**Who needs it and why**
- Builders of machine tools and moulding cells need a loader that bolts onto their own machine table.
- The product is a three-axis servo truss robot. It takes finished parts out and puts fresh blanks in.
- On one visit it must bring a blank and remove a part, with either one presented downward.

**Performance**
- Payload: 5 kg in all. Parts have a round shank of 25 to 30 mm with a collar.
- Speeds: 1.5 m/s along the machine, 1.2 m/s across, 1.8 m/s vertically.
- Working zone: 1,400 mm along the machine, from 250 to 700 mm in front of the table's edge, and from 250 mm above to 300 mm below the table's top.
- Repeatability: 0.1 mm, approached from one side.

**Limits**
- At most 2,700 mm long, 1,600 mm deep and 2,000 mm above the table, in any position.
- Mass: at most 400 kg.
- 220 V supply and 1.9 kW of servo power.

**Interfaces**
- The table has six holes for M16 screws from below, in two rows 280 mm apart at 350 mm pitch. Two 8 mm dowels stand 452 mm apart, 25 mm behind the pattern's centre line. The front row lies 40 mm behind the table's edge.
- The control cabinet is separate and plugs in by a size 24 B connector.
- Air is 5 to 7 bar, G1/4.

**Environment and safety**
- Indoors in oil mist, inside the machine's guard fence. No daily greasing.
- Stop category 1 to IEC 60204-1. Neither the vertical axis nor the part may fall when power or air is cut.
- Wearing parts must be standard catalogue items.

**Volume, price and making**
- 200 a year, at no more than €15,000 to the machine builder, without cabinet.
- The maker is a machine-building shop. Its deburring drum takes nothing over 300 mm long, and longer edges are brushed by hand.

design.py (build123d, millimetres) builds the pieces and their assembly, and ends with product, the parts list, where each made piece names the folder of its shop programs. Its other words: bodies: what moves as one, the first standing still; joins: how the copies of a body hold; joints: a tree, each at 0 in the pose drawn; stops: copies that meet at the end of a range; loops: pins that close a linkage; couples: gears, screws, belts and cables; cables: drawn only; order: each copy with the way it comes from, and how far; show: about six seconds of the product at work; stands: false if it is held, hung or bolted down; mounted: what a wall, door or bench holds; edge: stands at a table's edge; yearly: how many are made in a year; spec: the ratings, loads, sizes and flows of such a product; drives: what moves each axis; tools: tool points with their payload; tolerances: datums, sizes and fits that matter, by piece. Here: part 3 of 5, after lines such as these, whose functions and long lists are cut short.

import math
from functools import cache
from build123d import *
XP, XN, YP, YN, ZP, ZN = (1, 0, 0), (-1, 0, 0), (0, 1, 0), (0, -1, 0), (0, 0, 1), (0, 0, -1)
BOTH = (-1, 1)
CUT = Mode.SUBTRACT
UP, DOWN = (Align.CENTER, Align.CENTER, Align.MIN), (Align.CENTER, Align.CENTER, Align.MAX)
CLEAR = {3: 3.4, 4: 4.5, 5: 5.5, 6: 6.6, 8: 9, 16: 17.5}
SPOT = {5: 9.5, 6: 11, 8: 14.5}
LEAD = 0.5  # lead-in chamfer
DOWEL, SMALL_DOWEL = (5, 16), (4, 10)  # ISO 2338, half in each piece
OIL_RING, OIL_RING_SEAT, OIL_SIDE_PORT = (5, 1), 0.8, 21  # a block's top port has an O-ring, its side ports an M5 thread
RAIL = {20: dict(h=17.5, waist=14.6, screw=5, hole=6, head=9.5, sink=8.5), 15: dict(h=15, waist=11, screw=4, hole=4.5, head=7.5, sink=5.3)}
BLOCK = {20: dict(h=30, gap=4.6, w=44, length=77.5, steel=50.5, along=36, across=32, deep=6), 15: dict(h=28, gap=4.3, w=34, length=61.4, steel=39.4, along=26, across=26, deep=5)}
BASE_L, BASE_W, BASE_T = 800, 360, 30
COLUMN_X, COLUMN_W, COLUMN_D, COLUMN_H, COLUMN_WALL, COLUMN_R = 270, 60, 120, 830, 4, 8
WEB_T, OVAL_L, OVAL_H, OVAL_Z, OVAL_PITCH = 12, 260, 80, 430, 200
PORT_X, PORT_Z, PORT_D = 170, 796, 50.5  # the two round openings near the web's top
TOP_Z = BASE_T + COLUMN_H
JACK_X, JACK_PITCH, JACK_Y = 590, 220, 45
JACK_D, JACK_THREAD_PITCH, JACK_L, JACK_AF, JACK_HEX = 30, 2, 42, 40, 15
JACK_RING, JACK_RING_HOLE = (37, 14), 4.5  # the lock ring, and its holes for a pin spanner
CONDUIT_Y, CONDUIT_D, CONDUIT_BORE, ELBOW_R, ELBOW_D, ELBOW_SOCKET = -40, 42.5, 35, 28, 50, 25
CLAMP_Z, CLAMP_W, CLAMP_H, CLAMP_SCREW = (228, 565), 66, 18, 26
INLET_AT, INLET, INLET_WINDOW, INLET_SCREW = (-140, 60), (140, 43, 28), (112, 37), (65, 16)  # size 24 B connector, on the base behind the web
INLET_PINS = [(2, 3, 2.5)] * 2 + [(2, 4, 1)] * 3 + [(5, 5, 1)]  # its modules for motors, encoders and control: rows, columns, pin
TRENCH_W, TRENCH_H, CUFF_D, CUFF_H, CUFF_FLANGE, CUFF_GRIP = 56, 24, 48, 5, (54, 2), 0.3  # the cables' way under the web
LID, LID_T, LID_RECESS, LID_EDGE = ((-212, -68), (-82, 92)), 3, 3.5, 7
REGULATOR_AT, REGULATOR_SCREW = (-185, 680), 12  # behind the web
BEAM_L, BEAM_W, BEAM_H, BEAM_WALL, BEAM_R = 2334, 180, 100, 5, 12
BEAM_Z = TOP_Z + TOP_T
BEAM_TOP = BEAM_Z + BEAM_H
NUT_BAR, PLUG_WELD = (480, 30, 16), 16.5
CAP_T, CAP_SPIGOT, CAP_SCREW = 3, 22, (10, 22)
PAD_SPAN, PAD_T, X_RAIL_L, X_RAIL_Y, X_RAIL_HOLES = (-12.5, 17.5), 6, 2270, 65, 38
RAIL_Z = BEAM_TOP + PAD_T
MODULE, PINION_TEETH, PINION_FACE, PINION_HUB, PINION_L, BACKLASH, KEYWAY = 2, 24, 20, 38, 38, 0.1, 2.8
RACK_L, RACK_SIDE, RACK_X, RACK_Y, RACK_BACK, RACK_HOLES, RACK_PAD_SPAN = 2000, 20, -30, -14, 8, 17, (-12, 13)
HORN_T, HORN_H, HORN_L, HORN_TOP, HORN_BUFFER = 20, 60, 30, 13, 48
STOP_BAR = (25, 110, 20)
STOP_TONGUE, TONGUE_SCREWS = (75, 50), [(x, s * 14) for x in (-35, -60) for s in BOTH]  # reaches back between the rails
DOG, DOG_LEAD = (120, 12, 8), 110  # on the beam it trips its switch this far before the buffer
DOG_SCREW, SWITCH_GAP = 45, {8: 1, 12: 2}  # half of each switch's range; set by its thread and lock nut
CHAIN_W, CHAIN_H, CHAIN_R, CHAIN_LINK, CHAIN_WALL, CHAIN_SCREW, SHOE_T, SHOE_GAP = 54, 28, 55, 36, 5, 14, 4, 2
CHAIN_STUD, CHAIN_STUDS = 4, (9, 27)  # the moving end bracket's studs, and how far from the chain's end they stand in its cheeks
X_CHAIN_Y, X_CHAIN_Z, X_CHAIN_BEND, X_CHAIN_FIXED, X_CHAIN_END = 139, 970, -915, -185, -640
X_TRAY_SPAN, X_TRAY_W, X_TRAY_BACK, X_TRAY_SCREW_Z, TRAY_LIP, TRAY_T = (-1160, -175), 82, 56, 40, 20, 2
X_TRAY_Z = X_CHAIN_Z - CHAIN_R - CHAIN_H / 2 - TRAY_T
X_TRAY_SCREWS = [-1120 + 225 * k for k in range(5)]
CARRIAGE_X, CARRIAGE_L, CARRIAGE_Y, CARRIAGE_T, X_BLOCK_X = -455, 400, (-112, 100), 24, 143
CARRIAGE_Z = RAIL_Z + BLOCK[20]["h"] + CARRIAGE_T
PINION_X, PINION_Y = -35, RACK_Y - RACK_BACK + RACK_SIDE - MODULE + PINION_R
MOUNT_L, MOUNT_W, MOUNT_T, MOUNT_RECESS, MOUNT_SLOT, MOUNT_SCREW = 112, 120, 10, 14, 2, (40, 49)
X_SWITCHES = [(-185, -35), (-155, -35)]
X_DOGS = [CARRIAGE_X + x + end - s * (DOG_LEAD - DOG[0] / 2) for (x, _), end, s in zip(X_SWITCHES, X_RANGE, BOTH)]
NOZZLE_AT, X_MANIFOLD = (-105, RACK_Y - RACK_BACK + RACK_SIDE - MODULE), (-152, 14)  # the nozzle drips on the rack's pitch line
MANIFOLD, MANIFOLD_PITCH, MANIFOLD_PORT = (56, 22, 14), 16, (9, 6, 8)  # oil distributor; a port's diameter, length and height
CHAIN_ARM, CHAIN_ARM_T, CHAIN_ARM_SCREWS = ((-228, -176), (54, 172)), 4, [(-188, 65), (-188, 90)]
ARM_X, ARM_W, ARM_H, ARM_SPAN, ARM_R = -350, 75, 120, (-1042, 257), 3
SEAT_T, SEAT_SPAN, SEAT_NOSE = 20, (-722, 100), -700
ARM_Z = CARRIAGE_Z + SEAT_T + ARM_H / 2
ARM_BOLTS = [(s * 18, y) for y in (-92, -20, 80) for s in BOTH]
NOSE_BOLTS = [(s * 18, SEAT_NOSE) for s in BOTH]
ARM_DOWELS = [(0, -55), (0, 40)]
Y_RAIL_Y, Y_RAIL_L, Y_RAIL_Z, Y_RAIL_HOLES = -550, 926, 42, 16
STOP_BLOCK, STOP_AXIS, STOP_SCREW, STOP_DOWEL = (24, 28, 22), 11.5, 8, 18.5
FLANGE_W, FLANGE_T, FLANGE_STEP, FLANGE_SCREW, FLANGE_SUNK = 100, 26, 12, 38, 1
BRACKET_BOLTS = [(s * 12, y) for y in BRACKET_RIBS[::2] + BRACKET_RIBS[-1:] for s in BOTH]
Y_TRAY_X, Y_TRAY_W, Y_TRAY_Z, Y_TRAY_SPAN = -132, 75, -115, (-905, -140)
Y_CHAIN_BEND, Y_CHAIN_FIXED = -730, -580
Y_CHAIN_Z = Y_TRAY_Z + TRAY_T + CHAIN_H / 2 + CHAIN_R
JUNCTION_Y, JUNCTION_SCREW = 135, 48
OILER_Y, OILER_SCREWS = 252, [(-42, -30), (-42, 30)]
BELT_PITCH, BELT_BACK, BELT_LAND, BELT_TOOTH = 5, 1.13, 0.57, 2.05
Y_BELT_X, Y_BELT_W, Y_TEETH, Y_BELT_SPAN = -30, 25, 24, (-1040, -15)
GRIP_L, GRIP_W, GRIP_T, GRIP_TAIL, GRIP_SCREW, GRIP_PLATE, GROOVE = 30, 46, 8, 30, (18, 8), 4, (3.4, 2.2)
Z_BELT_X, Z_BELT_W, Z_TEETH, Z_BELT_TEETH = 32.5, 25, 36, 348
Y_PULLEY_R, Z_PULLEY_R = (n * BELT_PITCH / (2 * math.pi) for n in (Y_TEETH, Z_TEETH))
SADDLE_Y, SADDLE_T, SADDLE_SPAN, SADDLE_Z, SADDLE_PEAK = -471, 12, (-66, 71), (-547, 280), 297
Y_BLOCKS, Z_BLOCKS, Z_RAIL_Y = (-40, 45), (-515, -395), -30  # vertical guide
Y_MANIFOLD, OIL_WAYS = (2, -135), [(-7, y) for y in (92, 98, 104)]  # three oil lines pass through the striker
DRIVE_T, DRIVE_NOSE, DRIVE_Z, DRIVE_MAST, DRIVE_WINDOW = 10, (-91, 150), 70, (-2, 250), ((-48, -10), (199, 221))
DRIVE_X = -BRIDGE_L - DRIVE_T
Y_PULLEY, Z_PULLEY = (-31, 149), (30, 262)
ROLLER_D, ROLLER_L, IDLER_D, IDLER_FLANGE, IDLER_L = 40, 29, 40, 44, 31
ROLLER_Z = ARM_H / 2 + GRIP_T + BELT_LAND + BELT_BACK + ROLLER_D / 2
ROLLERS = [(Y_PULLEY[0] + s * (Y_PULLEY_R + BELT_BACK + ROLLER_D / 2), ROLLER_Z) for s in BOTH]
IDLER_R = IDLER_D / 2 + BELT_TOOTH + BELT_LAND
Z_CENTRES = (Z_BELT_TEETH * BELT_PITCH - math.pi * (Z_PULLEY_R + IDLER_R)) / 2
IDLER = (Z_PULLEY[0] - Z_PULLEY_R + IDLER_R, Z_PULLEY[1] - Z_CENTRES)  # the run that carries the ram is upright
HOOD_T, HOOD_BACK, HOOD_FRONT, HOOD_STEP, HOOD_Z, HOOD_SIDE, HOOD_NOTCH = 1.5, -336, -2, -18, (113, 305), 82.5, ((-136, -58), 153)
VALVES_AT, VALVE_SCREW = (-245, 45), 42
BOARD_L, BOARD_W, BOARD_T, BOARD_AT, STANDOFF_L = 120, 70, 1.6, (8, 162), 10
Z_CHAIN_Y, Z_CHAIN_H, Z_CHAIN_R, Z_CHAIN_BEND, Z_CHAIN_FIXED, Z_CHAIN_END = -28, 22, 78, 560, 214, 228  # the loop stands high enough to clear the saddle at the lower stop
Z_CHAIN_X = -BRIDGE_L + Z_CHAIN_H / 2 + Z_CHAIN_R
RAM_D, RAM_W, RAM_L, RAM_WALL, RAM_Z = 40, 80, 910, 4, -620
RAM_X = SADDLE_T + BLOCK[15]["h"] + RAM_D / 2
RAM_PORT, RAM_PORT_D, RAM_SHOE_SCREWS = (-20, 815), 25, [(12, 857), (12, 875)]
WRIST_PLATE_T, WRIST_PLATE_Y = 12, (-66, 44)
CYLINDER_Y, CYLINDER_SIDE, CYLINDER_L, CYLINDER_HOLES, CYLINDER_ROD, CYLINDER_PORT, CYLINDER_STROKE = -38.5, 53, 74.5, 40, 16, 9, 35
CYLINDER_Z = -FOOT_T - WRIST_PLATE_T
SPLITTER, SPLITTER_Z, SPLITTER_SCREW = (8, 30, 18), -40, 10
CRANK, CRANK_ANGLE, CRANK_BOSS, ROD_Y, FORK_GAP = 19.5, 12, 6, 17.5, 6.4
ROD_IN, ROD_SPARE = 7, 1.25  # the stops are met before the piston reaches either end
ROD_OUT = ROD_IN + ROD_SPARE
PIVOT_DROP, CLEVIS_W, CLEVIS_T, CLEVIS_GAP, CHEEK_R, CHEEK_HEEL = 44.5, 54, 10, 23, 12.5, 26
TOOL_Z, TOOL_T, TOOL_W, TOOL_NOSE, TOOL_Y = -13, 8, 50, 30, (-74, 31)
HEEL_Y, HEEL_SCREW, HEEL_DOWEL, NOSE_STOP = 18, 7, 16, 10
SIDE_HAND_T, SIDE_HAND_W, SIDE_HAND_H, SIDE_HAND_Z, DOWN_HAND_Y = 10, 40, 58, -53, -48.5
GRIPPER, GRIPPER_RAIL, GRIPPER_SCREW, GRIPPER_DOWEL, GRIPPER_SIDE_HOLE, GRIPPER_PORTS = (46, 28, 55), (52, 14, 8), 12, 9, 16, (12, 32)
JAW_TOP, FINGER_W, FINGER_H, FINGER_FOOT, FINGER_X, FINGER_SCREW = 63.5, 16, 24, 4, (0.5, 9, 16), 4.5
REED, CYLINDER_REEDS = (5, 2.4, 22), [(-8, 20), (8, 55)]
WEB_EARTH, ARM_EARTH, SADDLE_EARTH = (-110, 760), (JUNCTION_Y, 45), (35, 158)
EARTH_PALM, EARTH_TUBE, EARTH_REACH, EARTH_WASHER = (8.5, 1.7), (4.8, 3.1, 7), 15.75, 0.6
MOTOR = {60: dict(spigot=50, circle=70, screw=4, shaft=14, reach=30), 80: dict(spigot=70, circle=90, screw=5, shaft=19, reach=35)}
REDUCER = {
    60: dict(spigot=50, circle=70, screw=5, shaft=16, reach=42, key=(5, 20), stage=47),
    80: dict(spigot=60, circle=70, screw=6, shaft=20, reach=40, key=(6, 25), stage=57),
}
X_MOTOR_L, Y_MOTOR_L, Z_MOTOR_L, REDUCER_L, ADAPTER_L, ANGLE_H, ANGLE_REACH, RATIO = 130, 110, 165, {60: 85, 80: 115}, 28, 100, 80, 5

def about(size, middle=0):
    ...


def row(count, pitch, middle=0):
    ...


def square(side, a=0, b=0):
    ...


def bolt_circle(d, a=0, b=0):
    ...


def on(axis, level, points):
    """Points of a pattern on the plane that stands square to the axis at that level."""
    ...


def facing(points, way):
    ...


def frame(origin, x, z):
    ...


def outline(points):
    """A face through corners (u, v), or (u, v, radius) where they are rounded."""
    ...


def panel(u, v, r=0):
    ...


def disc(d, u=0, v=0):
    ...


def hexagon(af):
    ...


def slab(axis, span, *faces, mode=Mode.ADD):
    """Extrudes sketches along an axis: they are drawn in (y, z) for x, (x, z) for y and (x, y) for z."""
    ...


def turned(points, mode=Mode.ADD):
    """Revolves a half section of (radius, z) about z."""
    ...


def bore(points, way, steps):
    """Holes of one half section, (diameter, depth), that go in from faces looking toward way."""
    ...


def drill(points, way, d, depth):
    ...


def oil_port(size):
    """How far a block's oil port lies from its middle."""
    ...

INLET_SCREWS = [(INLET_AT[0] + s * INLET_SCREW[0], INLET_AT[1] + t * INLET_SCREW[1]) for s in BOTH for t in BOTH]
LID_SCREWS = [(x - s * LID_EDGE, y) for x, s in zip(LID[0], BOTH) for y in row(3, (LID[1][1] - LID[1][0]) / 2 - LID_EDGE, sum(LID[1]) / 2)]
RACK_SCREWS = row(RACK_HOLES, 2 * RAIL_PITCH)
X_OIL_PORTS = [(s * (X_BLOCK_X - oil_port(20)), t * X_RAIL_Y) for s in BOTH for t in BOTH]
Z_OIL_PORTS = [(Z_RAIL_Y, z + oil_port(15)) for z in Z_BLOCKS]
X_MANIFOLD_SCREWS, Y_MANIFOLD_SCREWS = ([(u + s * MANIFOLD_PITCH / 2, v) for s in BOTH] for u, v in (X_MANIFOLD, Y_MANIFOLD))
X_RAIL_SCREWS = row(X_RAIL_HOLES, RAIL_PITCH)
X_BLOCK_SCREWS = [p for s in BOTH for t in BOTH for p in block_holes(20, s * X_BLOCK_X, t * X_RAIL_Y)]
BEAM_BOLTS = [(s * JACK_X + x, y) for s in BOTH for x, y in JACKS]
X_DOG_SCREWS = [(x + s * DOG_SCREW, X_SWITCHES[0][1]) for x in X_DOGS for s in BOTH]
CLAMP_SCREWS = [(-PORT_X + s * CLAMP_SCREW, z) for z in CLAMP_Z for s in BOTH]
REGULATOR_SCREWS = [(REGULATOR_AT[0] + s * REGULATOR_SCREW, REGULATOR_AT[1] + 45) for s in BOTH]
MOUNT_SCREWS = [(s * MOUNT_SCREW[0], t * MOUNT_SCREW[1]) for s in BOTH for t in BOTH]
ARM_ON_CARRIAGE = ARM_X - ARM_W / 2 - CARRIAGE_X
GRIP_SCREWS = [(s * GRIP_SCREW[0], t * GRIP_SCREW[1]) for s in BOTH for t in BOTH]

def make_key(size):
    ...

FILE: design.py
def make_motor(size, length):
    """Servo case with its encoder cap and two plugs; the flange lies on z = 0 and the plugs on +x."""
    m, stack = MOTOR[size], length - 25
    holes = bolt_circle(m["circle"])
    with BuildPart() as motor:
        slab("z", (-8, 0), panel(about(size), about(size), 4))
        slab("z", (-stack, -8), panel(about(size), about(size)) - [panel(about(size / 3, 1.18 * x), about(size / 3, 1.18 * y), 4) for x, y in holes])
        turned([(0, 3), (m["spigot"] / 2, 3), (m["spigot"] / 2, 0), (0.42 * size, -8), (0.42 * size, -length, 4), (0, -length)])
        slab("x", (0, size / 2 + 14), panel(about(18), about(22, -28), 3), panel(about(16), about(16, 12 - length), 3))
        drill(on("z", 0, holes), ZP, CLEAR[m["screw"]], 8)
        bore([(0, 0, 3)], ZP, [(m["shaft"] + 0.1, 0), (m["shaft"] + 0.1, 18), (size / 2 + 1, 18), (size / 2 + 1, 66), (12.1, 66), (12.1, 80)])
    return motor.part


def make_rotor(size):
    r = MOTOR[size]["shaft"] / 2
    with BuildPart() as rotor:
        turned([(0, MOTOR[size]["reach"]), (r - LEAD, MOTOR[size]["reach"]), (r, MOTOR[size]["reach"] - LEAD), (r, -15.1), (size / 4, -15.1), (size / 4, -62.9), (6, -62.9), (6, -76), (0, -76)])
        slab("z", (8, MOTOR[size]["reach"] - 2), panel((0, r + 2), about(5)))  # its key
    return rotor.part


def motor_seat(size, point, way, holes, depth):
    bore([point], way, [(MOTOR[size]["spigot"], 0), (MOTOR[size]["spigot"], 4), (32.2, 4), (32.2, depth - 15), (40.2, depth - 15), (40.2, depth - 4.8), (32.2, depth - 4.8), (32.2, depth)])
    drill(holes, way, MOTOR[size]["screw"], 12)


def reducer_nose(size):
    r = REDUCER[size]
    bore([(0, 0, 3)], ZP, [(r["shaft"] + 3.1, 0), (r["shaft"] + 3.1, 20), (size / 2 + 1, 20), (size / 2 + 1, r["stage"] + 3)])
    drill(on("z", 0, bolt_circle(r["circle"])), ZP, r["screw"], 12)


def make_reducer(motor):
    """Case of a size 60 planetary reducer with a square flange and taper-roller output bearings; its output face lies on z = 0."""
    length, spigot, stage = REDUCER_L[motor], REDUCER[60]["spigot"] / 2 - 0.01, REDUCER[60]["stage"]
    with BuildPart() as case:
        turned([(0, 3), (spigot, 3), (spigot, 0), (29.5, 0), (29.5, -stage), (27, -stage - 3), (27, ADAPTER_L - length), (0, ADAPTER_L - length)])
        slab("z", (-12, 0), panel(about(60), about(60), 4))
        slab("z", (-length, ADAPTER_L - length), panel(about(motor), about(motor), 4))
        reducer_nose(60)
        motor_seat(motor, (0, 0, -length), ZN, on("z", -length, bolt_circle(MOTOR[motor]["circle"])), length - stage + 0.1)
    return case.part


def make_angle_reducer():
    """Case of a size 80 right-angle planetary reducer; its motor comes from -x."""
    with BuildPart() as case:
        turned([(0, 3), (29.99, 3), (29.99, 0), (40, 0), (40, 40 - ANGLE_H), (0, 40 - ANGLE_H)])
        slab("x", (-ANGLE_REACH, 40), panel(about(80), about(80, -ANGLE_H), 4))
        reducer_nose(80)
        drill([(0, 0, -57)], ZP, 24.2, ANGLE_H - 37)
        motor_seat(80, (-ANGLE_REACH, 0, -ANGLE_H), XN, on("x", -ANGLE_REACH, bolt_circle(MOTOR[80]["circle"], 0, -ANGLE_H)), ANGLE_REACH - 12.1)
    return case.part


def key_place(size):
    r = REDUCER[size]
    return frame((r["shaft"] / 2 - (r["key"][0] + 1) / 2, 0, r["reach"] - 4 - r["key"][1] / 2), ZP, XP)


def make_reducer_shaft(size, tail=0):
    r, reach, end = REDUCER[size]["shaft"] / 2, REDUCER[size]["reach"], 0.1 - REDUCER[size]["stage"]
    with BuildPart() as shaft:
        turned([(0, reach), (r - LEAD, reach), (r, reach - LEAD), (r, 5), (r + 1.5, 5), (r + 1.5, -17.1), (size / 4, -17.1), (size / 4, end), (0, end)])
        if tail:
            slab("z", (-tail, -50), disc(24))
        add(key_place(size) * make_key(size), mode=CUT)
    return shaft.part


def make_reducer_hub(motor, depth):
    """The input hub, which takes the motor's keyed shaft; z = 0 is the motor's flange."""
    with BuildPart() as hub:
        slab("z", (6, depth), disc(32))
        slab("z", (depth - 14.8, depth - 4.8), disc(40))
        drill([(0, 0, 6)], ZN, MOTOR[motor]["shaft"], MOTOR[motor]["reach"] - 5)
        slab("z", (6, MOTOR[motor]["reach"] + 1), panel((0, MOTOR[motor]["shaft"] / 2 + 2.3), about(5)), mode=CUT)
    return hub.part


PULLEY_KEYWAY = REDUCER[60]["shaft"] / 2 + 2.3  # DIN 6885


def make_pulley(teeth, length):
    r, key = teeth * BELT_PITCH / (2 * math.pi) - BELT_LAND, REDUCER[60]["key"][0]
    groove = outline([(r + 0.3, -1.75), (r + 0.3, 1.75), (r - 2.16, 1.2), (r - 2.16, -1.2)])
    with BuildPart() as pulley:
        slab("z", about(length - 3), disc(2 * r) - [Rot(Z=360 * k / teeth) * groove for k in range(teeth)])
        for s in BOTH:
            slab("z", about(1.5, s * (length - 1.5) / 2), disc(2 * r + 3.8))
        slab("z", about(length), disc(REDUCER[60]["shaft"]) + panel((0, PULLEY_KEYWAY), about(key)), mode=CUT)
        drill([(r + 1, 0, 0)], XP, 4, r)
    return pulley.part


def along(path, s, h):
    """The point that lies s along a path of (length, left turn in radians) legs from the origin toward +x, and h to its left."""
    x = y = a = 0
    for k, (length, turn) in enumerate(path):
        run = s if k == len(path) - 1 else min(s, length)
        b = a + turn * run / length
        x, y = (x + length / turn * (math.sin(b) - math.sin(a)), y - length / turn * (math.cos(b) - math.cos(a))) if turn else (x + run * math.cos(a), y + run * math.sin(a))
        a, s = b, s - run
    return x - h * math.sin(a), y + h * math.cos(a)


def path_edges(path, h):
    edges, s = [], 0
    for length, turn in path:
        points = [along(path, s + f * length, h) for f in (0, 0.5, 1)]
        edges.append(Edge.make_three_point_arc(*points) if turn else Edge.make_line(points[0], points[2]))
        s += length
    return edges


def belt_teeth(path, places):
    return [along(path, s + u, -BELT_LAND - h) for s in places for u, h in ((-1.6, 0), (-0.9, BELT_TOOTH), (0.9, BELT_TOOTH), (1.6, 0))]


def open_belt(path, first):
    length = sum(leg[0] for leg in path)
    places = [first + k * BELT_PITCH for k in range(int((length - first - 1.7) // BELT_PITCH) + 1)]
    inside = [along(path, 0, BELT_BACK), along(path, 0, -BELT_LAND), *belt_teeth(path, places), along(path, length, -BELT_LAND), along(path, length, BELT_BACK)]
    return Face(Wire(path_edges(path, BELT_BACK) + [Edge.make_line(a, b) for a, b in zip(inside, inside[1:])]))


def make_cross_belt():
    """The belt where it lies still on the arm."""
    with BuildPart() as belt:
        slab("z", about(Y_BELT_W), open_belt([(Y_BELT_SPAN[1] - Y_BELT_SPAN[0], 0)], BELT_PITCH / 2))
    return belt.part


LOOP_WRAP = math.radians(85)


def make_cross_belt_loop():
    """The same belt where it leaves the straight run under the rollers and rises over the pulley; this loop travels with the saddle."""
    r, rise = ROLLER_D / 2 + BELT_BACK, Y_PULLEY[1] - ROLLER_Z
    path = [(r * LOOP_WRAP, LOOP_WRAP), (rise, 0), (math.pi * Y_PULLEY_R, -math.pi), (rise, 0), (r * LOOP_WRAP, LOOP_WRAP)]
    start = Pos(r * math.cos(LOOP_WRAP) - r - Y_PULLEY_R, -rise - r * math.sin(LOOP_WRAP)) * Rot(Z=90 - math.degrees(LOOP_WRAP))
    with BuildPart() as belt:
        slab("z", about(Y_BELT_W), start * open_belt(path, (r * LOOP_WRAP + rise - 2) % BELT_PITCH + 2))
        slab("z", about(Y_BELT_W), panel(about(8 * r), (-rise - 2 * r, 0.3 - rise - ROLLER_D / 2)), mode=CUT)
    return belt.part


def make_vertical_belt():
    lean = 2 * math.atan((Z_PULLEY_R - IDLER_R) / Z_CENTRES)
    path = [leg for r, wrap in ((IDLER_R, math.pi - lean), (Z_PULLEY_R, math.pi + lean)) for leg in ((Z_CENTRES, 0), (r * wrap, -wrap))]
    teeth = belt_teeth(path, [k * BELT_PITCH for k in range(1, Z_BELT_TEETH + 1)])
    with BuildPart() as belt:
        slab("z", about(Z_BELT_W), Pos(0, Z_PULLEY_R) * Face(Wire(path_edges(path, BELT_BACK)), [Wire.make_polygon(teeth)]))
    return belt.part


# ---------------------------------------------------------------- bought: lines, air and sensors
CHAINS = {  # bend radius, height, and the lengths of the fixed and the moving run
    "Traverse": (CHAIN_R, CHAIN_H, X_CHAIN_FIXED - X_CHAIN_BEND, X_CHAIN_END - X_CHAIN_BEND),
    "Cross": (CHAIN_R, CHAIN_H, Y_CHAIN_FIXED - Y_CHAIN_BEND, SADDLE_Y - Y_CHAIN_BEND),
    "Vertical": (Z_CHAIN_R, Z_CHAIN_H, Z_CHAIN_BEND - Z_CHAIN_FIXED, Z_CHAIN_BEND - Z_CHAIN_END),
}


def make_chain(radius, height, fixed, moving, closed=False, hole=CHAIN_SCREW):
    """An energy chain whose bend lies about the origin and points to -x; the fixed run lies below."""
    path, h = [(fixed, 0), (math.pi * radius, -math.pi), (moving, 0)], height / 2
    length, place = fixed + math.pi * radius + moving, Pos(fixed, -radius) * Rot(Z=180)
    count = round(length / CHAIN_LINK)
    step = length / count

    def band(a, b):
        return Face(Wire(path_edges(path, a) + path_edges(path, b) + [Edge.make_line(along(path, s, a), along(path, s, b)) for s in (0, length)]))

    def piece(s0, s1, a, b):
        return outline([along(path, s, v) for s, v in ((s0, a), (s1, a), (s1, b), (s0, b))])

    joints, middles = [k * step for k in range(1, count)], [(k + 0.5) * step for k in range(count)]
    cheek = band(-h, h) - [piece(s - 0.7, s + 0.7, v * 4, v * (h + 1)) for s in joints for v in BOTH] - [disc(CHAIN_STUD, *along(path, s, 0)) for s in joints + [length - s for s in CHAIN_STUDS]]
    lids = [piece(s - w, s + w, h - (3.5 if k else 4), h) for k, s in enumerate(middles) for w in [step / 2 - 1 if closed or not k else 7]]
    bars = [piece(s - 7, s + 7, (0.3 if k else 0) - h, 3 - h) for k, s in enumerate(middles)]
    with BuildPart() as chain:
        for s in BOTH:
            slab("y", about(CHAIN_WALL, s * (CHAIN_W - CHAIN_WALL) / 2), place * cheek)
        slab("y", about(CHAIN_W - 2 * CHAIN_WALL + 2), *[place * f for f in lids + bars])
        drill([(fixed - hole, s * CHAIN_SCREW, -radius - h) for s in BOTH], ZN, 4, 4)
    return chain.part


def make_chain_shoe():
    """A chain's moving end bracket, whose four studs stand in the last link's cheeks; z = 0 is its fixing face."""
    middle = -SHOE_T - SHOE_GAP - CHAIN_H / 2
    with BuildPart() as shoe:
        slab("x", (-CHAIN_LINK, 0), panel(about(CHAIN_W + 4.4), (middle - 6, 0)) - panel(about(CHAIN_W + 0.4), (middle - 7, -SHOE_T)))
        for s in BOTH:
            slab("y", about(CHAIN_WALL, s * (CHAIN_W - CHAIN_WALL + 1) / 2), *[disc(CHAIN_STUD, -x, middle) for x in CHAIN_STUDS])
        drill([(-CHAIN_LINK / 2, s * CHAIN_SCREW, 0) for s in BOTH], ZP, 4, SHOE_T)
    return shoe.part


def make_chain_angle():
    """The vertical chain's moving end bracket, on the ram's front: it straddles the last link, and its four studs stand in the cheeks."""
    (y0, y1), z, middle = about(CHAIN_W + 0.4, Z_CHAIN_Y), Z_CHAIN_END - RAM_Z, Z_CHAIN_X + Z_CHAIN_R - RAM_X - RAM_D / 2
    with BuildPart() as angle:
        slab("z", (z, z + CHAIN_LINK), outline([(0, y0 - 2), (18, y0 - 2), (18, y0), (1, y0), (1, y1), (18, y1), (18, y1 + 2), (2, y1 + 2, 2), (2, y1 + 22), (0, y1 + 22)]))
        for s in BOTH:
            slab("y", about(CHAIN_WALL, Z_CHAIN_Y + s * (CHAIN_W - CHAIN_WALL + 1) / 2), *[disc(CHAIN_STUD, middle, z + up) for up in CHAIN_STUDS])
        drill(on("x", 0, RAM_SHOE_SCREWS), XN, CLEAR[4], 2)
    return angle.part


CONDUIT_L = PORT_Z - ELBOW_R - 3


def make_conduit():
    r, count = CONDUIT_D / 2, 96
    step = CONDUIT_L / count
    ribs = [(v, (k + f) * step) for k in range(count) for v, f in ((r, 0), (r, 0.5), (r - 1.8, 0.75))]
    with BuildPart() as conduit:
        turned([*ribs, (r, CONDUIT_L), (CONDUIT_BORE / 2, CONDUIT_L), (CONDUIT_BORE / 2, 0)])
    return conduit.part


def make_conduit_elbow():
    """Its origin is the middle of the collar that seats on the web; its M50 stem points to +y."""
    y, ring = CONDUIT_Y + WEB_T / 2, disc(ELBOW_D) - disc(CONDUIT_BORE)
    with BuildPart() as elbow:
        revolve(Pos(0, y, -ELBOW_R) * ring, Axis((0, y + ELBOW_R, -ELBOW_R), XN), 90)
        slab("y", (y + ELBOW_R, WEB_T + 10), ring)
        slab("y", (-4, 0), disc(ELBOW_D + 8) - disc(ELBOW_D - 2))
        slab("z", (-ELBOW_R - ELBOW_SOCKET, -ELBOW_R), Pos(0, y) * ring)
        drill([(0, y, -ELBOW_R - ELBOW_SOCKET)], ZN, CONDUIT_D, ELBOW_SOCKET - 3)
    return elbow.part


def make_conduit_clamp():
    y = CONDUIT_Y + WEB_T / 2
    with BuildPart() as clamp:
        slab("z", about(CLAMP_H), outline([(-CLAMP_W / 2, 0), (-CLAMP_W / 2, y - 26, 6), (CLAMP_W / 2, y - 26, 6), (CLAMP_W / 2, 0)]) - disc(CONDUIT_D, 0, y))
        bore([(s * CLAMP_SCREW, y - 26, 0) for s in BOTH], YN, [(SPOT[5], 0), (SPOT[5], 10), (CLEAR[5], 10), (CLEAR[5], 26 - y)])
    return clamp.part


def make_conduit_cuff():
    """Goes through the base from below and seals round the conduit's foot, tight on both; z = 0 is the base's top."""
    r, lip, bore_r, (flange, t), under = CUFF_D / 2 + CUFF_GRIP, CONDUIT_D / 2 - CUFF_GRIP, CONDUIT_BORE / 2, CUFF_FLANGE, TRENCH_H - BASE_T
    with BuildPart() as cuff:
        turned([(lip, CUFF_H), (r - 1.5, CUFF_H), (r, 0), (r, under), (flange / 2, under), (flange / 2, under - t), (bore_r, under - t, 4), (bore_r, 0), (lip, 0)])
    return cuff.part


def make_base_connector():
    """Bulkhead housing with six modules and its two locking pegs a side; the plug goes on from above."""
    (length, width, height), (inside, across) = INLET, INLET_WINDOW
    modules = zip(row(len(INLET_PINS), 17), INLET_PINS)
    with BuildPart() as socket:
        slab("z", (0, 4), panel(about(length), about(width), 4))
        slab("z", (4, height), panel(about(inside + 8), about(width), 4))
        slab("z", (12, height), panel(about(inside), about(across), 2), mode=CUT)
        slab("z", (12, 22), *[disc(d, x, y) for middle, (rows, columns, d) in modules for x in row(rows, 13 / rows, middle) for y in row(columns, 28 / columns)])
        for s in BOTH:
            slab("y", about(6, s * (width + 6) / 2), *[disc(6, t * 35, 14) for t in BOTH])
        drill([(x - INLET_AT[0], y - INLET_AT[1], 0) for x, y in INLET_SCREWS], ZN, CLEAR[4], 4)
    return socket.part


def make_regulator():
    """Filter regulator with gauge and pressure switch, and the dump valve on its outlet; y = 0 lies on the web."""
    with BuildPart() as unit:
        slab("y", (0, 3), panel(about(40), (-20, 53), 3))
        slab("z", (-20, 20), panel(about(40), (3, 48), 4))
        slab("z", (-85, -20), disc(34, 0, 27))
        slab("z", (20, 36), disc(28, 0, 27))
        slab("y", (48, 62), disc(36))
        slab("x", (-48, -20), panel((7, 44), about(32), 3))  # the dump valve, with its coil, its silencer and a slide that takes a padlock
        slab("z", (16, 52), panel(about(22, -35), about(28, 26), 2))
        slab("z", (-40, -16), disc(13, -35, 26))
        slab("x", about(4, -35), panel((44, 58), (-16, -7), 1) - disc(5.5, 52, -11.5))
        drill([(s * REGULATOR_SCREW, 0, 45) for s in BOTH], YN, CLEAR[5], 3)
        drill([(20, 27, 0)], XP, 13.16, 10)  # G1/4 inlet
    return unit.part


GLANDS = [(y, z) for z in (-18, 18) for y in row(3, 24)]

def make_junction_box():
    with BuildPart() as box:
        slab("x", (-3, 0), panel(about(2 * JUNCTION_SCREW + 14), about(24), 4))
        slab("x", (-45, 0), panel(about(80), about(70), 6))
        slab("x", (-42, -3), panel(about(74), about(64), 4), mode=CUT)
        slab("x", (-55, -45), *[disc(12, y, z) for y, z in GLANDS])
        drill([(0, s * JUNCTION_SCREW, 0) for s in BOTH], XP, CLEAR[5], 3)
    return box.part


def make_lubricator():
    with BuildPart() as tank:
        slab("x", (-4, 0), panel((-50, -9), about(80), 4))
        slab("z", (-45, 80), panel((-66, -4), about(54), 5))
        slab("z", (-41, 76), panel((-62, -8), about(46), 3), mode=CUT)
        drill(on("x", 0, OILER_SCREWS), XP, CLEAR[5], 4)
    return tank.part


def make_lubricator_head():
    with BuildPart() as head:
        slab("y", about(54), outline([(-66, 80), (-4, 80), (-4, 106, 2), (-24, 123, 3), (-46, 123, 3), (-66, 106, 2)]))
        slab("x", (-5, -4), panel(about(44), (86, 103), 2), mode=CUT)
    return head.part


def make_oil_manifold():
    """Six metering valves, three a side; the feed enters at +x."""
    (length, width, height), (d, reach, level) = MANIFOLD, MANIFOLD_PORT
    with BuildPart() as block:
        slab("z", (0, height), panel(about(length), about(width), 1.5))
        slab("y", about(width + 2 * reach), *[disc(d, x, level) for x in row(3, MANIFOLD_PITCH)])
        slab("x", (0, length / 2 + reach), disc(d, 0, level))
        drill([(x, 0, 0) for x in row(2, MANIFOLD_PITCH)], ZN, CLEAR[4], height)
    return block.part


def make_oil_nozzle():
    with BuildPart() as nozzle:
        turned([(0.5, -5), (2.5, -5), (2.5, 3), (1.5, 3), (1, 9), (0.5, 9)])
        slab("z", (0, 3), hexagon(7) - disc(1))
    return nozzle.part


VALVE_PORTS = [(x, s * 7) for x in row(3, 18) for s in BOTH]


def make_valve_island():
    with BuildPart() as island:
        slab("z", (0, 4), panel(about(2 * VALVE_SCREW + 12), about(20), 3))
        slab("z", (0, 18), panel(about(66), about(50), 2))
        slab("z", (18, 40), *[panel(about(16, x), about(60), 1.5) for x in row(3, 18)])
        slab("z", (40, 50), *[disc(10, x, y) for x, y in VALVE_PORTS])
        drill([(s * VALVE_SCREW, 0, 0) for s in BOTH], ZN, CLEAR[4], 4)
    return island.part


def make_switch(m, length):
    """Inductive proximity switch; its sensing face lies on z = 0."""
    with BuildPart() as switch:
        Cylinder(m / 2, length, align=UP)
    return switch.part


def make_reed_switch():
    with BuildPart() as switch:
        Box(*REED)
    return switch.part


def make_air_elbow(thread, af, seat):
    with BuildPart() as elbow:
        slab("z", (-seat, 0), disc(thread))
        slab("z", (0, 4), hexagon(af))
        slab("z", (4, 17), disc(10.5))
        slab("x", (0, 18.5), disc(10, 0, 11.5))
        drill([(18.5, 0, 11.5)], XP, 4, 14)
        drill([(0, 0, -seat)], ZN, 2, seat + 12)
    return elbow.part


def make_sensor_splitter():
    with BuildPart() as block:
        slab("x", (0, SPLITTER[0]), panel(about(SPLITTER[1]), about(SPLITTER[2]), 2))
        drill([(0, s * SPLITTER_SCREW, 0) for s in BOTH], XN, 3, 5)
    return block.part


def make_air_union():
    with BuildPart() as union:
        slab("z", (-4, 0), hexagon(13))
        slab("z", (0, 12), disc(10))
        slab("z", (-15, 15), disc(8.5))
        drill([(0, 0, 15)], ZP, 4, 30)
    return union.part


def make_cylinder_body():
    cap, half = 2 * CYLINDER_PORT, CYLINDER_SIDE / 2
    with BuildPart() as body:
        slab("z", (0, CYLINDER_L), panel(about(CYLINDER_SIDE), about(CYLINDER_SIDE), 5))
        grooves = [panel(about(2 * REED[1], s * half), about(REED[0], y)) for s in BOTH for y in (-8, 8)] + [panel(about(REED[0], x), about(2 * REED[1], half)) for x in (-8, 8)]
        slab("z", (0, CYLINDER_L), *grooves, mode=CUT)
        drill(on("z", 0, square(CYLINDER_HOLES)), ZN, CLEAR[5], CYLINDER_L)
        drill([(0, -half, z) for z in (CYLINDER_PORT, CYLINDER_L - CYLINDER_PORT)], YN, 9.73, 7.5)  # G1/8 ports
        drill([(0, 0, CYLINDER_L)], ZP, CYLINDER_ROD + 0.1, CYLINDER_L - cap)
    return body.part


def make_cylinder_rod():
    top = CYLINDER_L + ROD_OUT
    with BuildPart() as rod:
        slab("z", (2 * CYLINDER_PORT + ROD_SPARE, top), disc(CYLINDER_ROD))
        slab("z", (top - 6, top), *[panel(about(4, s * 9), about(CYLINDER_ROD)) for s in BOTH], mode=CUT)
        drill([(0, 0, top)], ZP, 8, 14)
    return rod.part


def make_gripper_body():
    w, d, h = GRIPPER
    with BuildPart() as body:
        slab("z", (0, h), panel(about(w), about(d), 1.5))
        slab("z", (h, h + GRIPPER_RAIL[2]), panel(about(GRIPPER_RAIL[0]), about(GRIPPER_RAIL[1])))
        slab("x", about(GRIPPER_RAIL[0]), panel(about(10), (h - 3, h + 1.1)) + panel(about(8), (h, JAW_TOP)), mode=CUT)
        slab("z", (0, h), *[panel(about(REED[0], s * 7), about(2 * REED[1], t * d / 2)) for s in BOTH for t in BOTH], mode=CUT)
        drill([(s * GRIPPER_SIDE_HOLE, d / 2, z) for s in BOTH for z in (29, 46)], YP, 4.2, 6)
        drill([(s * GRIPPER_SCREW, 0, 0) for s in BOTH], ZN, 5, 12)
        drill([(0, s * GRIPPER_DOWEL, 0) for s in BOTH], ZN, SMALL_DOWEL[0], 6)
        drill([(0, -d / 2, z) for z in GRIPPER_PORTS], YN, 5, 5)
    return body.part


def make_gripper_jaw():
    h = GRIPPER[2]
    with BuildPart() as jaw:
        slab("x", (FINGER_X[0], FINGER_X[2] + 2), panel(about(7.9), (h + 1.15, JAW_TOP)))
        slab("x", (FINGER_X[2], FINGER_X[2] + 2), panel(about(7.9), (JAW_TOP, JAW_TOP + 1.5)))  # lip that locates the finger
        slab("x", (-FINGER_X[2], FINGER_X[2] + 2), panel((0.4, 4.95), (h - 2.95, h + 1.05)))  # its rack, inside the body
        slab("x", (FINGER_X[0], FINGER_X[2] + 2), panel((0.4, 3.95), (h, h + 2)))
        drill([(FINGER_SCREW, 0, JAW_TOP)], ZP, 3, 6)
    return jaw.part


# ---------------------------------------------------------------- links: a body, and the frame that its pieces are placed in
FRAME = "frame", Pos()
CARRIAGE = "carriage", Pos(CARRIAGE_X, 0, CARRIAGE_Z)
ARM = "carriage", Pos(ARM_X, 0, ARM_Z)
BRACKET = "carriage", Pos(ARM_X - ARM_W / 2, CARRIAGE_Y[0], CARRIAGE_Z)
SADDLE = "saddle", ARM[1] * Pos(BLOCK[20]["h"], SADDLE_Y, 0)
RAM = "ram", SADDLE[1] * Pos(RAM_X, 0, RAM_Z)
CYLINDER = "ram", RAM[1] * frame((0, CYLINDER_Y, CYLINDER_Z), XP, ZN)
HAND = "hand", RAM[1] * Pos(0, CYLINDER_Y - ROD_Y, CYLINDER_Z - CYLINDER_L - PIVOT_DROP)
LOWER_HAND = "hand", HAND[1] * frame((0, DOWN_HAND_Y, TOOL_Z - TOOL_T), YP, ZN)
SIDE_HAND = "hand", HAND[1] * frame((0, HEEL_Y + SIDE_HAND_T / 2, SIDE_HAND_Z), ZP, YP)
X_DRIVE = "carriage", CARRIAGE[1] * frame((PINION_X, PINION_Y, MOUNT_T - MOUNT_RECESS), XP, ZN)
X_MOTOR = "carriage", X_DRIVE[1] * frame((-ANGLE_REACH, 0, -ANGLE_H), YN, XP)
Y_DRIVE = "saddle", SADDLE[1] * frame((DRIVE_X, *Y_PULLEY), ZN, XP)
Y_MOTOR = "saddle", Y_DRIVE[1] * frame((0, 0, -REDUCER_L[60]), XN, ZP)
Z_DRIVE = "saddle", SADDLE[1] * frame((0, *Z_PULLEY), ZP, XP)
Z_MOTOR = "saddle", Z_DRIVE[1] * frame((0, 0, -REDUCER_L[80]), YP, ZP)
ROLLER_AXLES = [("saddle", SADDLE[1] * frame((DRIVE_X + DRIVE_T, y, z), YP, XP)) for y, z in ROLLERS]
IDLER_AXLE = "saddle", SADDLE[1] * frame((SADDLE_T, *IDLER), YP, XP)
X_CHAIN = "frame", Pos(X_CHAIN_BEND, X_CHAIN_Y, X_CHAIN_Z)
Y_CHAIN = "carriage", ARM[1] * frame((Y_TRAY_X, Y_CHAIN_BEND, Y_CHAIN_Z), YP, ZP)
Z_CHAIN = "saddle", SADDLE[1] * frame((Z_CHAIN_X, Z_CHAIN_Y, Z_CHAIN_BEND), ZN, XP)
BOARD = "saddle", SADDLE[1] * frame((HOOD_BACK + HOOD_T + STANDOFF_L, *BOARD_AT), YP, XP)
REGULATOR = "frame", Pos(REGULATOR_AT[0], WEB_T / 2, BASE_T + REGULATOR_AT[1])
SPLITTER_BLOCK = "ram", RAM[1] * frame((0, WRIST_PLATE_Y[1], SPLITTER_Z), YN, ZP)
X_OILER, Y_OILER = ("carriage", CARRIAGE[1] * Pos(*X_MANIFOLD)), ("saddle", SADDLE[1] * frame((0, *Y_MANIFOLD), YP, XN))
X_OIL_ELBOWS = [("carriage", CARRIAGE[1] * frame((x, y, 0), YP, ZP)) for x, y in X_OIL_PORTS]
Y_OIL_PORTS = [(OIL_SIDE_PORT - BLOCK[20]["h"], y - s * oil_port(20), s, t) for y, s in zip(Y_BLOCKS, BOTH) for t in BOTH]
Y_OIL_ELBOWS = [("saddle", SADDLE[1] * frame((x, y, t * (Y_RAIL_Z + (BLOCK[20]["w"] - 1) / 2)), (-1, 1, 0) if s < 0 < t else (0, s, 0), (0, 0, t))) for x, y, s, t in Y_OIL_PORTS]
Z_OIL_ELBOWS = [("saddle", SADDLE[1] * frame((0, y, z), (0, 1, 2), XN)) for y, z in Z_OIL_PORTS]
EARTH_STUDS = [
    ("frame", Pos(0, 0, BASE_T) * frame(*on("y", WEB_T / 2, [WEB_EARTH]), ZP, YP)),
    ("carriage", ARM[1] * frame((-ARM_W, *ARM_EARTH), YP, XN)),
    ("saddle", SADDLE[1] * frame((DRIVE_X, *SADDLE_EARTH), YP, XN)),
]

PLACES, BODIES, JOINS = {}, {"frame": []}, []
SCREWS = {"Cap": "ISO4762", "Button": "ISO7380", "Sunk": "ISO10642", "Set": "ISO4026"}


def where(link, point=(0, 0, 0)):
    return [round(v, 3) for v in (link[1] * Pos(*point)).position]


def toward(link, way):
    return [round(v, 4) for v in (link[1] * Pos(*way)).position - link[1].position]


def fit(name, link, *places, body=None):
    """Records copies of a piece on a link, and gives their names."""
    copies = []
    for place in places or [Pos()]:
        PLACES.setdefault(name, []).append(link[1] * place)
        copies.append(f"{name}-{len(PLACES[name])}")
    BODIES.setdefault(body or link[0], []).extend(copies)
    return copies


def join(how, copies, others):
    JOINS.extend([a, b, how] for a, b in zip(copies, others * len(copies)))


def put(copies, way=None, travel=0):
    return {"put": copies, "from": list(way), "travel": travel} if way else {"put": copies}


def built(name, steps, way=None, travel=0):
    return [{"group": name, "steps": steps}, put(["@" + name], way, travel)]


def screw(kind, m, length, link, points, way, body=None):
    """The step that drives screws whose heads bear at these points."""
    return put(fit(f"{kind} screw M{m}x{length}", link, *facing(points, way), body=body), toward(link, way), length + 2)


def guide_block(size, link, place, body, ports=""):
    return [copy for part in (f"Guide block {size}", f"Ball return {size}{ports}", f"Wiper {size}") for copy in fit(part, link, place, body=body)]


def oil_ring(size, link, place, body):
    """The O-ring in a block's top port, which the plate on it squeezes by a fifth."""
    return fit("Oil ring", link, place * Pos(oil_port(size), 0, BLOCK[size]["h"] - OIL_RING_SEAT + OIL_RING[1] / 2), body=body)


def dowels(size, link, points, way, seat):
    """The step that presses dowels into a seat, up to half of their length."""
    pins = fit(f"Dowel {size[0]}x{size[1]}", link, *[place * Pos(0, 0, -size[1] / 2) for place in facing(points, way)])
    join("press", pins, seat)
    return put(pins, toward(link, way), size[1])


def earth_steps(stud):
    """The serrated washer bites through the coat."""
    way = toward(stud, ZP)
    return [put(fit("Serrated washer M5", stud), way, 10), put(fit("Earth lug", stud, Pos(0, 0, EARTH_WASHER)), way, 10), screw("Button", 5, 8, stud, [(0, 0, EARTH_WASHER + EARTH_PALM[1])], ZP)]


def pedestal_steps():
    base, web = fit("Base plate", FRAME), fit("Web", FRAME, Pos(0, 0, BASE_T))
    columns = fit("Column", FRAME, *[Pos(s * COLUMN_X, 0, BASE_T) for s in BOTH])
    gussets = fit("Gusset", FRAME, *[frame((s * COLUMN_X, t * COLUMN_D / 2, BASE_T), (t, 0, 0), ZP) for t in BOTH for s in BOTH])
    braces = fit("Brace", FRAME, *[frame((s * (COLUMN_X + COLUMN_W / 2), 0, TOP_Z), (s, 0, 0), ZP) for s in BOTH])
    tops = fit("Top plate", FRAME, *[frame((s * JACK_X, 0, TOP_Z), (s, 0, 0), ZP) for s in BOTH])
    for copies, others in ((columns + web + gussets, base), (columns, web), (gussets + braces + tops, columns), (tops, braces)):
        join("weld", copies, others)
    face = -WEB_T / 2
    conduit = [put(fit("Conduit elbow", FRAME, Pos(-PORT_X, face, BASE_T + PORT_Z))), put(fit("Conduit", FRAME, Pos(-PORT_X, CONDUIT_Y, BASE_T)), ZN, ELBOW_SOCKET)]
    conduit += [put(fit("Conduit clamp", FRAME, Pos(-PORT_X, face, BASE_T + z)), ZN, z + CLAMP_H) for z in CLAMP_Z[::-1]]
    cuff, jacks = fit("Conduit cuff", FRAME, Pos(-PORT_X, CONDUIT_Y, BASE_T)), []
    join("press", cuff, base)
    for k, (x, y) in enumerate(BEAM_BOLTS):
        jack = [put(fit("Jack sleeve", FRAME, Pos(x, y, BEAM_Z - JACK_L))), put(fit("Jack ring", FRAME, Pos(x, y, TOP_Z - JACK_RING[1])), ZP, JACK_L)]
        jacks += [{"group": f"jack {k + 1}", "steps": jack}, {"put": [f"@jack {k + 1}"], "path": [[0, 0, -JACK_L], [0, math.copysign(BASE_W / 2, y), 0]]}]
    return [
        put(base), put(columns, ZP, 50), put(web, ZP, COLUMN_H + 10), put(gussets[:2], YN, 50), put(gussets[2:], YP, 50),
        put(braces[:1], XN, 50), put(braces[1:], XP, 50), put(tops, ZP, 50),
        put(fit("Base connector", FRAME, Pos(*INLET_AT, BASE_T)), ZP, 40), screw("Cap", 4, 12, FRAME, on("z", BASE_T + 4, INLET_SCREWS), ZP),
        *built("conduit", conduit, YN, 150),
        screw("Cap", 5, 60, FRAME, [(x, CONDUIT_Y - 16, BASE_T + z) for x, z in CLAMP_SCREWS], YN),
        put(fit("Nut M50", FRAME, frame((-PORT_X, -face, BASE_T + PORT_Z), XP, YP)), YP, 15),
        put(cuff, ZN, BASE_T + 10), put(fit("Base lid", FRAME, Pos(0, 0, LID_RECESS - LID_T)), ZN, 10), screw("Sunk", 4, 8, FRAME, on("z", LID_RECESS - LID_T, LID_SCREWS), ZN),
        put(fit("Filter regulator", REGULATOR), YP, 70),
        screw("Cap", 5, 12, FRAME, [(x, 3 - face, BASE_T + z) for x, z in REGULATOR_SCREWS], YP),
        *earth_steps(EARTH_STUDS[0]),
        *jacks,
    ]


def beam_steps():
    beam = fit("Beam", FRAME, Pos(0, 0, BEAM_Z))
    pads = fit("Rail pad", FRAME, *[frame((0, s * X_RAIL_Y, BEAM_TOP), (-s, 0, 0), ZP) for s in BOTH]) + fit("Rack pad", FRAME, frame((RACK_X, RACK_Y, BEAM_TOP), XN, ZP))
    bars = [put(fit("Nut bar", FRAME, *[Pos(s * JACK_X, t * JACK_Y, BEAM_Z + BEAM_WALL) for t in BOTH]), (s, 0, 0), BEAM_L / 2 - JACK_X + NUT_BAR[0] / 2 + 5) for s in BOTH]
    join("weld", pads + [bar for step in bars for bar in step["put"]], beam)
    holes = [(x, s * X_RAIL_Y) for s in BOTH for x in X_RAIL_SCREWS]
    rails, plugs = fit("Traverse rail", FRAME, *[Pos(0, s * X_RAIL_Y, RAIL_Z) for s in BOTH]), fit("Rail plug", FRAME, *facing(on("z", RAIL_Z + RAIL[20]["h"], holes), ZP))
    join("press", plugs, [rail for rail in rails for _ in range(X_RAIL_HOLES)])
    steps = [
        *built("beam", [put(beam), put(pads, ZP, 20), *bars], ZP, 50),
        *[{"put": fit("Cap screw M16x80", FRAME, *facing([(x, y, BEAM_Z - JACK_L - JACK_HEX) for x, y in BEAM_BOLTS if s * y > 0], ZN)), "path": [[0, 0, -85], [0, s * BASE_W / 2, 0]]} for s in BOTH],
        put(rails, ZP, 30), screw("Cap", 5, 16, FRAME, on("z", RAIL_Z + RAIL[20]["h"] - RAIL[20]["sink"], holes), ZP), put(plugs, ZP, 10),
        put(fit("Rack", FRAME, Pos(RACK_X, RACK_Y, RAIL_Z)), ZP, 30),
        screw("Cap", 5, 20, FRAME, [(RACK_X + x, RACK_Y, RAIL_Z + RACK_SIDE - 7) for x in RACK_SCREWS], ZP),
        put(fit("Switch dog", FRAME, *[Pos(x, X_SWITCHES[0][1], BEAM_TOP) for x in X_DOGS]), ZP, 40),
        screw("Sunk", 4, 16, FRAME, on("z", BEAM_TOP + DOG[2], X_DOG_SCREWS), ZP),
    ]
    for s in (1, -1):
        for t in BOTH:
            place = frame((CARRIAGE_X + s * X_BLOCK_X, t * X_RAIL_Y, RAIL_Z), (-s, 0, 0), ZP)
            steps += [put(guide_block(20, FRAME, place, "carriage"), XN, BEAM_L / 2 + place.position.X + 50), put(oil_ring(20, FRAME, place, "carriage"), ZP, 10)]
    for s in BOTH:
        end = "frame", frame((s * (BEAM_L / 2 + CAP_T), 0, BEAM_TOP), (s, 0, 0), ZP)
        horn_y, bar_x = (STOP_BAR[1] + HORN_T) / 2, -STOP_BAR[0] / 2
        bar, horns = fit("Stop bar", end, Pos(bar_x, 0, 0)), fit("Stop horn", end, *[Pos(-HORN_L, t * horn_y, 0) for t in BOTH])
        join("weld", horns, bar)
        stop = [put(bar), put(horns, ZP, 30), put(fit("Buffer", end, *facing([(-HORN_L, t * horn_y, HORN_BUFFER) for t in BOTH], XN)), (-s, 0, 0), 15)]
        steps += [
            put(fit("Beam cap", end, Pos(-CAP_T, 0, -BEAM_H / 2)), (s, 0, 0), CAP_SPIGOT + 5),
            *built(f"traverse stop {(s + 3) // 2}", stop, ZP, 40),
            screw("Cap", 8, 35, end, [(-CAP_T - CAP_SCREW[0], t * CAP_SCREW[1], STOP_BAR[2]) for t in BOTH], ZP),
            screw("Cap", 6, 30, end, [(bar_x + x, y, STOP_BAR[2]) for x, y in TONGUE_SCREWS], ZP),
        ]
    return steps + [
        put(fit("Beam tray", FRAME, Pos(0, BEAM_W / 2, X_TRAY_Z)), YP, 30),
        screw("Button", 5, 10, FRAME, [(x, BEAM_W / 2 + TRAY_T, X_TRAY_Z + X_TRAY_SCREW_Z) for x in X_TRAY_SCREWS], YP),
        put(fit("Traverse chain", X_CHAIN) + fit("Chain shoe", CARRIAGE, Pos(X_CHAIN_END - CARRIAGE_X, X_CHAIN_Y, 0)), ZP, 160),
        screw("Button", 4, 6, FRAME, [(X_CHAIN_FIXED - CHAIN_SCREW, X_CHAIN_Y + s * CHAIN_SCREW, X_TRAY_Z) for s in BOTH], ZN),
    ]


def servo_steps(axis, drive, motor, size):
    """The motor's keyed shaft goes into the reducer's hub, and the two flanges are screwed together."""
    rotor = fit(f"Servo rotor {size}" if axis != "Vertical" else "Brake servo rotor", motor, body=axis.lower() + " rotor")
    return [put(fit(f"{axis} servo", motor) + rotor, toward(motor, ZN), MOTOR[size]["reach"] + 5), screw("Cap", MOTOR[size]["screw"], 16, motor, on("z", -8, bolt_circle(MOTOR[size]["circle"])), ZN)]


def reducer(axis, drive, motor, wheel):
    return fit(f"{axis} reducer", drive) + fit(f"{axis} reducer shaft", drive, body=wheel) + fit(f"{axis} reducer hub", motor, body=axis.lower() + " rotor")


def carriage_steps():
    seat_link = "carriage", CARRIAGE[1] * Pos(ARM_ON_CARRIAGE, 0, 0)
    carriage = fit("Carriage", CARRIAGE)
    pins = fit("Dowel 8x50", seat_link, *[Pos(x, y, -20) for x, y in ARM_DOWELS])
    join("press", pins, carriage)
    plate = [
        put(carriage), put([copy for elbow in X_OIL_ELBOWS for copy in fit("Oil elbow M5", elbow)], ZP, 10), put(fit("Oil nozzle", CARRIAGE, Pos(*NOZZLE_AT)), ZP, 10),
        put(fit("Oil manifold", X_OILER), ZP, 10), screw("Cap", 4, 20, CARRIAGE, on("z", MANIFOLD[2], X_MANIFOLD_SCREWS), ZP),
    ]
    arm = [
        put(fit("Arm bracket", BRACKET)), put(fit("Arm seat", seat_link), ZP, 20),
        screw("Sunk", 6, 30, BRACKET, on("z", SEAT_T, BRACKET_BOLTS), ZP),
        put(fit("Cross arm", ARM), ZP, 20), screw("Sunk", 8, 30, seat_link, on("z", 0, NOSE_BOLTS), ZN),
        *built("carriage", plate, ZN, 130),
        screw("Cap", 8, 45, seat_link, on("z", 9 - CARRIAGE_T, ARM_BOLTS), ZN),
        screw("Sunk", 8, 35, BRACKET, [(s * FLANGE_SCREW, FLANGE_SUNK - FLANGE_T, -CARRIAGE_T / 2) for s in BOTH], YN),
        put(pins, ZN, 60),  # once the arm is squared and screwed down, their holes are reamed in line
    ]
    key, foot = key_place(80), X_DRIVE[1].position.Z - RAIL_Z - 1
    drive = [
        put(reducer("Traverse", X_DRIVE, X_MOTOR, "pinion")),
        put(fit("Reducer plate", X_DRIVE, frame((0, 0, MOUNT_T), XP, ZN)), ZN, 50),
        screw("Sunk", 6, 20, X_DRIVE, on("z", MOUNT_T, bolt_circle(REDUCER[80]["circle"])), ZP),
        put(fit("Key 6x25", X_DRIVE, key, body="pinion"), XP, 10),
        put(fit("Pinion", X_DRIVE, frame((0, 0, foot), XP, ZN), body="pinion"), ZN, 35),
        screw("Set", 5, 6, X_DRIVE, [(key.position.X + REDUCER[80]["key"][0] + 6, 0, foot - (PINION_FACE + PINION_L) / 2)], XP, body="pinion"),
    ]
    return [
        *built("cross arm", arm, ZP, 130), screw("Cap", 5, 20, CARRIAGE, on("z", -9, X_BLOCK_SCREWS), ZP),
        put(fit("Proximity switch M12", CARRIAGE, *[Pos(x, y, BEAM_TOP + DOG[2] + SWITCH_GAP[12] - CARRIAGE_Z) for x, y in X_SWITCHES]), ZP, 60),
        put(fit("Nut M12", CARRIAGE, *[Pos(x, y, 0) for x, y in X_SWITCHES]), ZP, 25),
        *built("traverse drive", drive, ZP, 60),
        screw("Cap", 6, 20, X_DRIVE, on("z", 0, MOUNT_SCREWS), ZN),
        put(fit("Chain arm", CARRIAGE), ZP, 40), screw("Cap", 6, 16, CARRIAGE, on("z", CHAIN_ARM_T, CHAIN_ARM_SCREWS), ZP),
        screw("Button", 4, 8, CARRIAGE, [(X_CHAIN_END - CARRIAGE_X - CHAIN_LINK / 2, X_CHAIN_Y + s * CHAIN_SCREW, CHAIN_ARM_T) for s in BOTH], ZP),
        *servo_steps("Traverse", X_DRIVE, X_MOTOR, 80),
    ]


def stop_steps(link, place, seat):
    """A stop block with its buffer; its dowel takes the blow."""
    stop = link[0], link[1] * place
    block = [put(fit("Stop block", stop)), put(fit("Buffer", stop, *facing([(0, 0, STOP_AXIS)], XN)), toward(stop, XN), 15)]
    return [
        dowels(DOWEL, stop, [(STOP_DOWEL, 0, 0)], ZP, seat), *built(f"stop {len(PLACES['Stop block'])}", block, toward(stop, ZP), 25),
        screw("Cap", 5, 25, stop, [(STOP_BLOCK[0] / 2, s * STOP_SCREW, STOP_BLOCK[2] - 5.5) for s in BOTH], ZP),
    ]


def belt_clamp_steps(y, length):
    z = ARM_H / 2 + GRIP_T + BELT_LAND + BELT_BACK
    return [put(fit("Belt plate", ARM, Pos(Y_BELT_X, y, z)), ZP, 20), screw("Cap", 5, length, ARM, [(Y_BELT_X + a, y + b, z + GRIP_PLATE) for a, b in GRIP_SCREWS], ZP)]
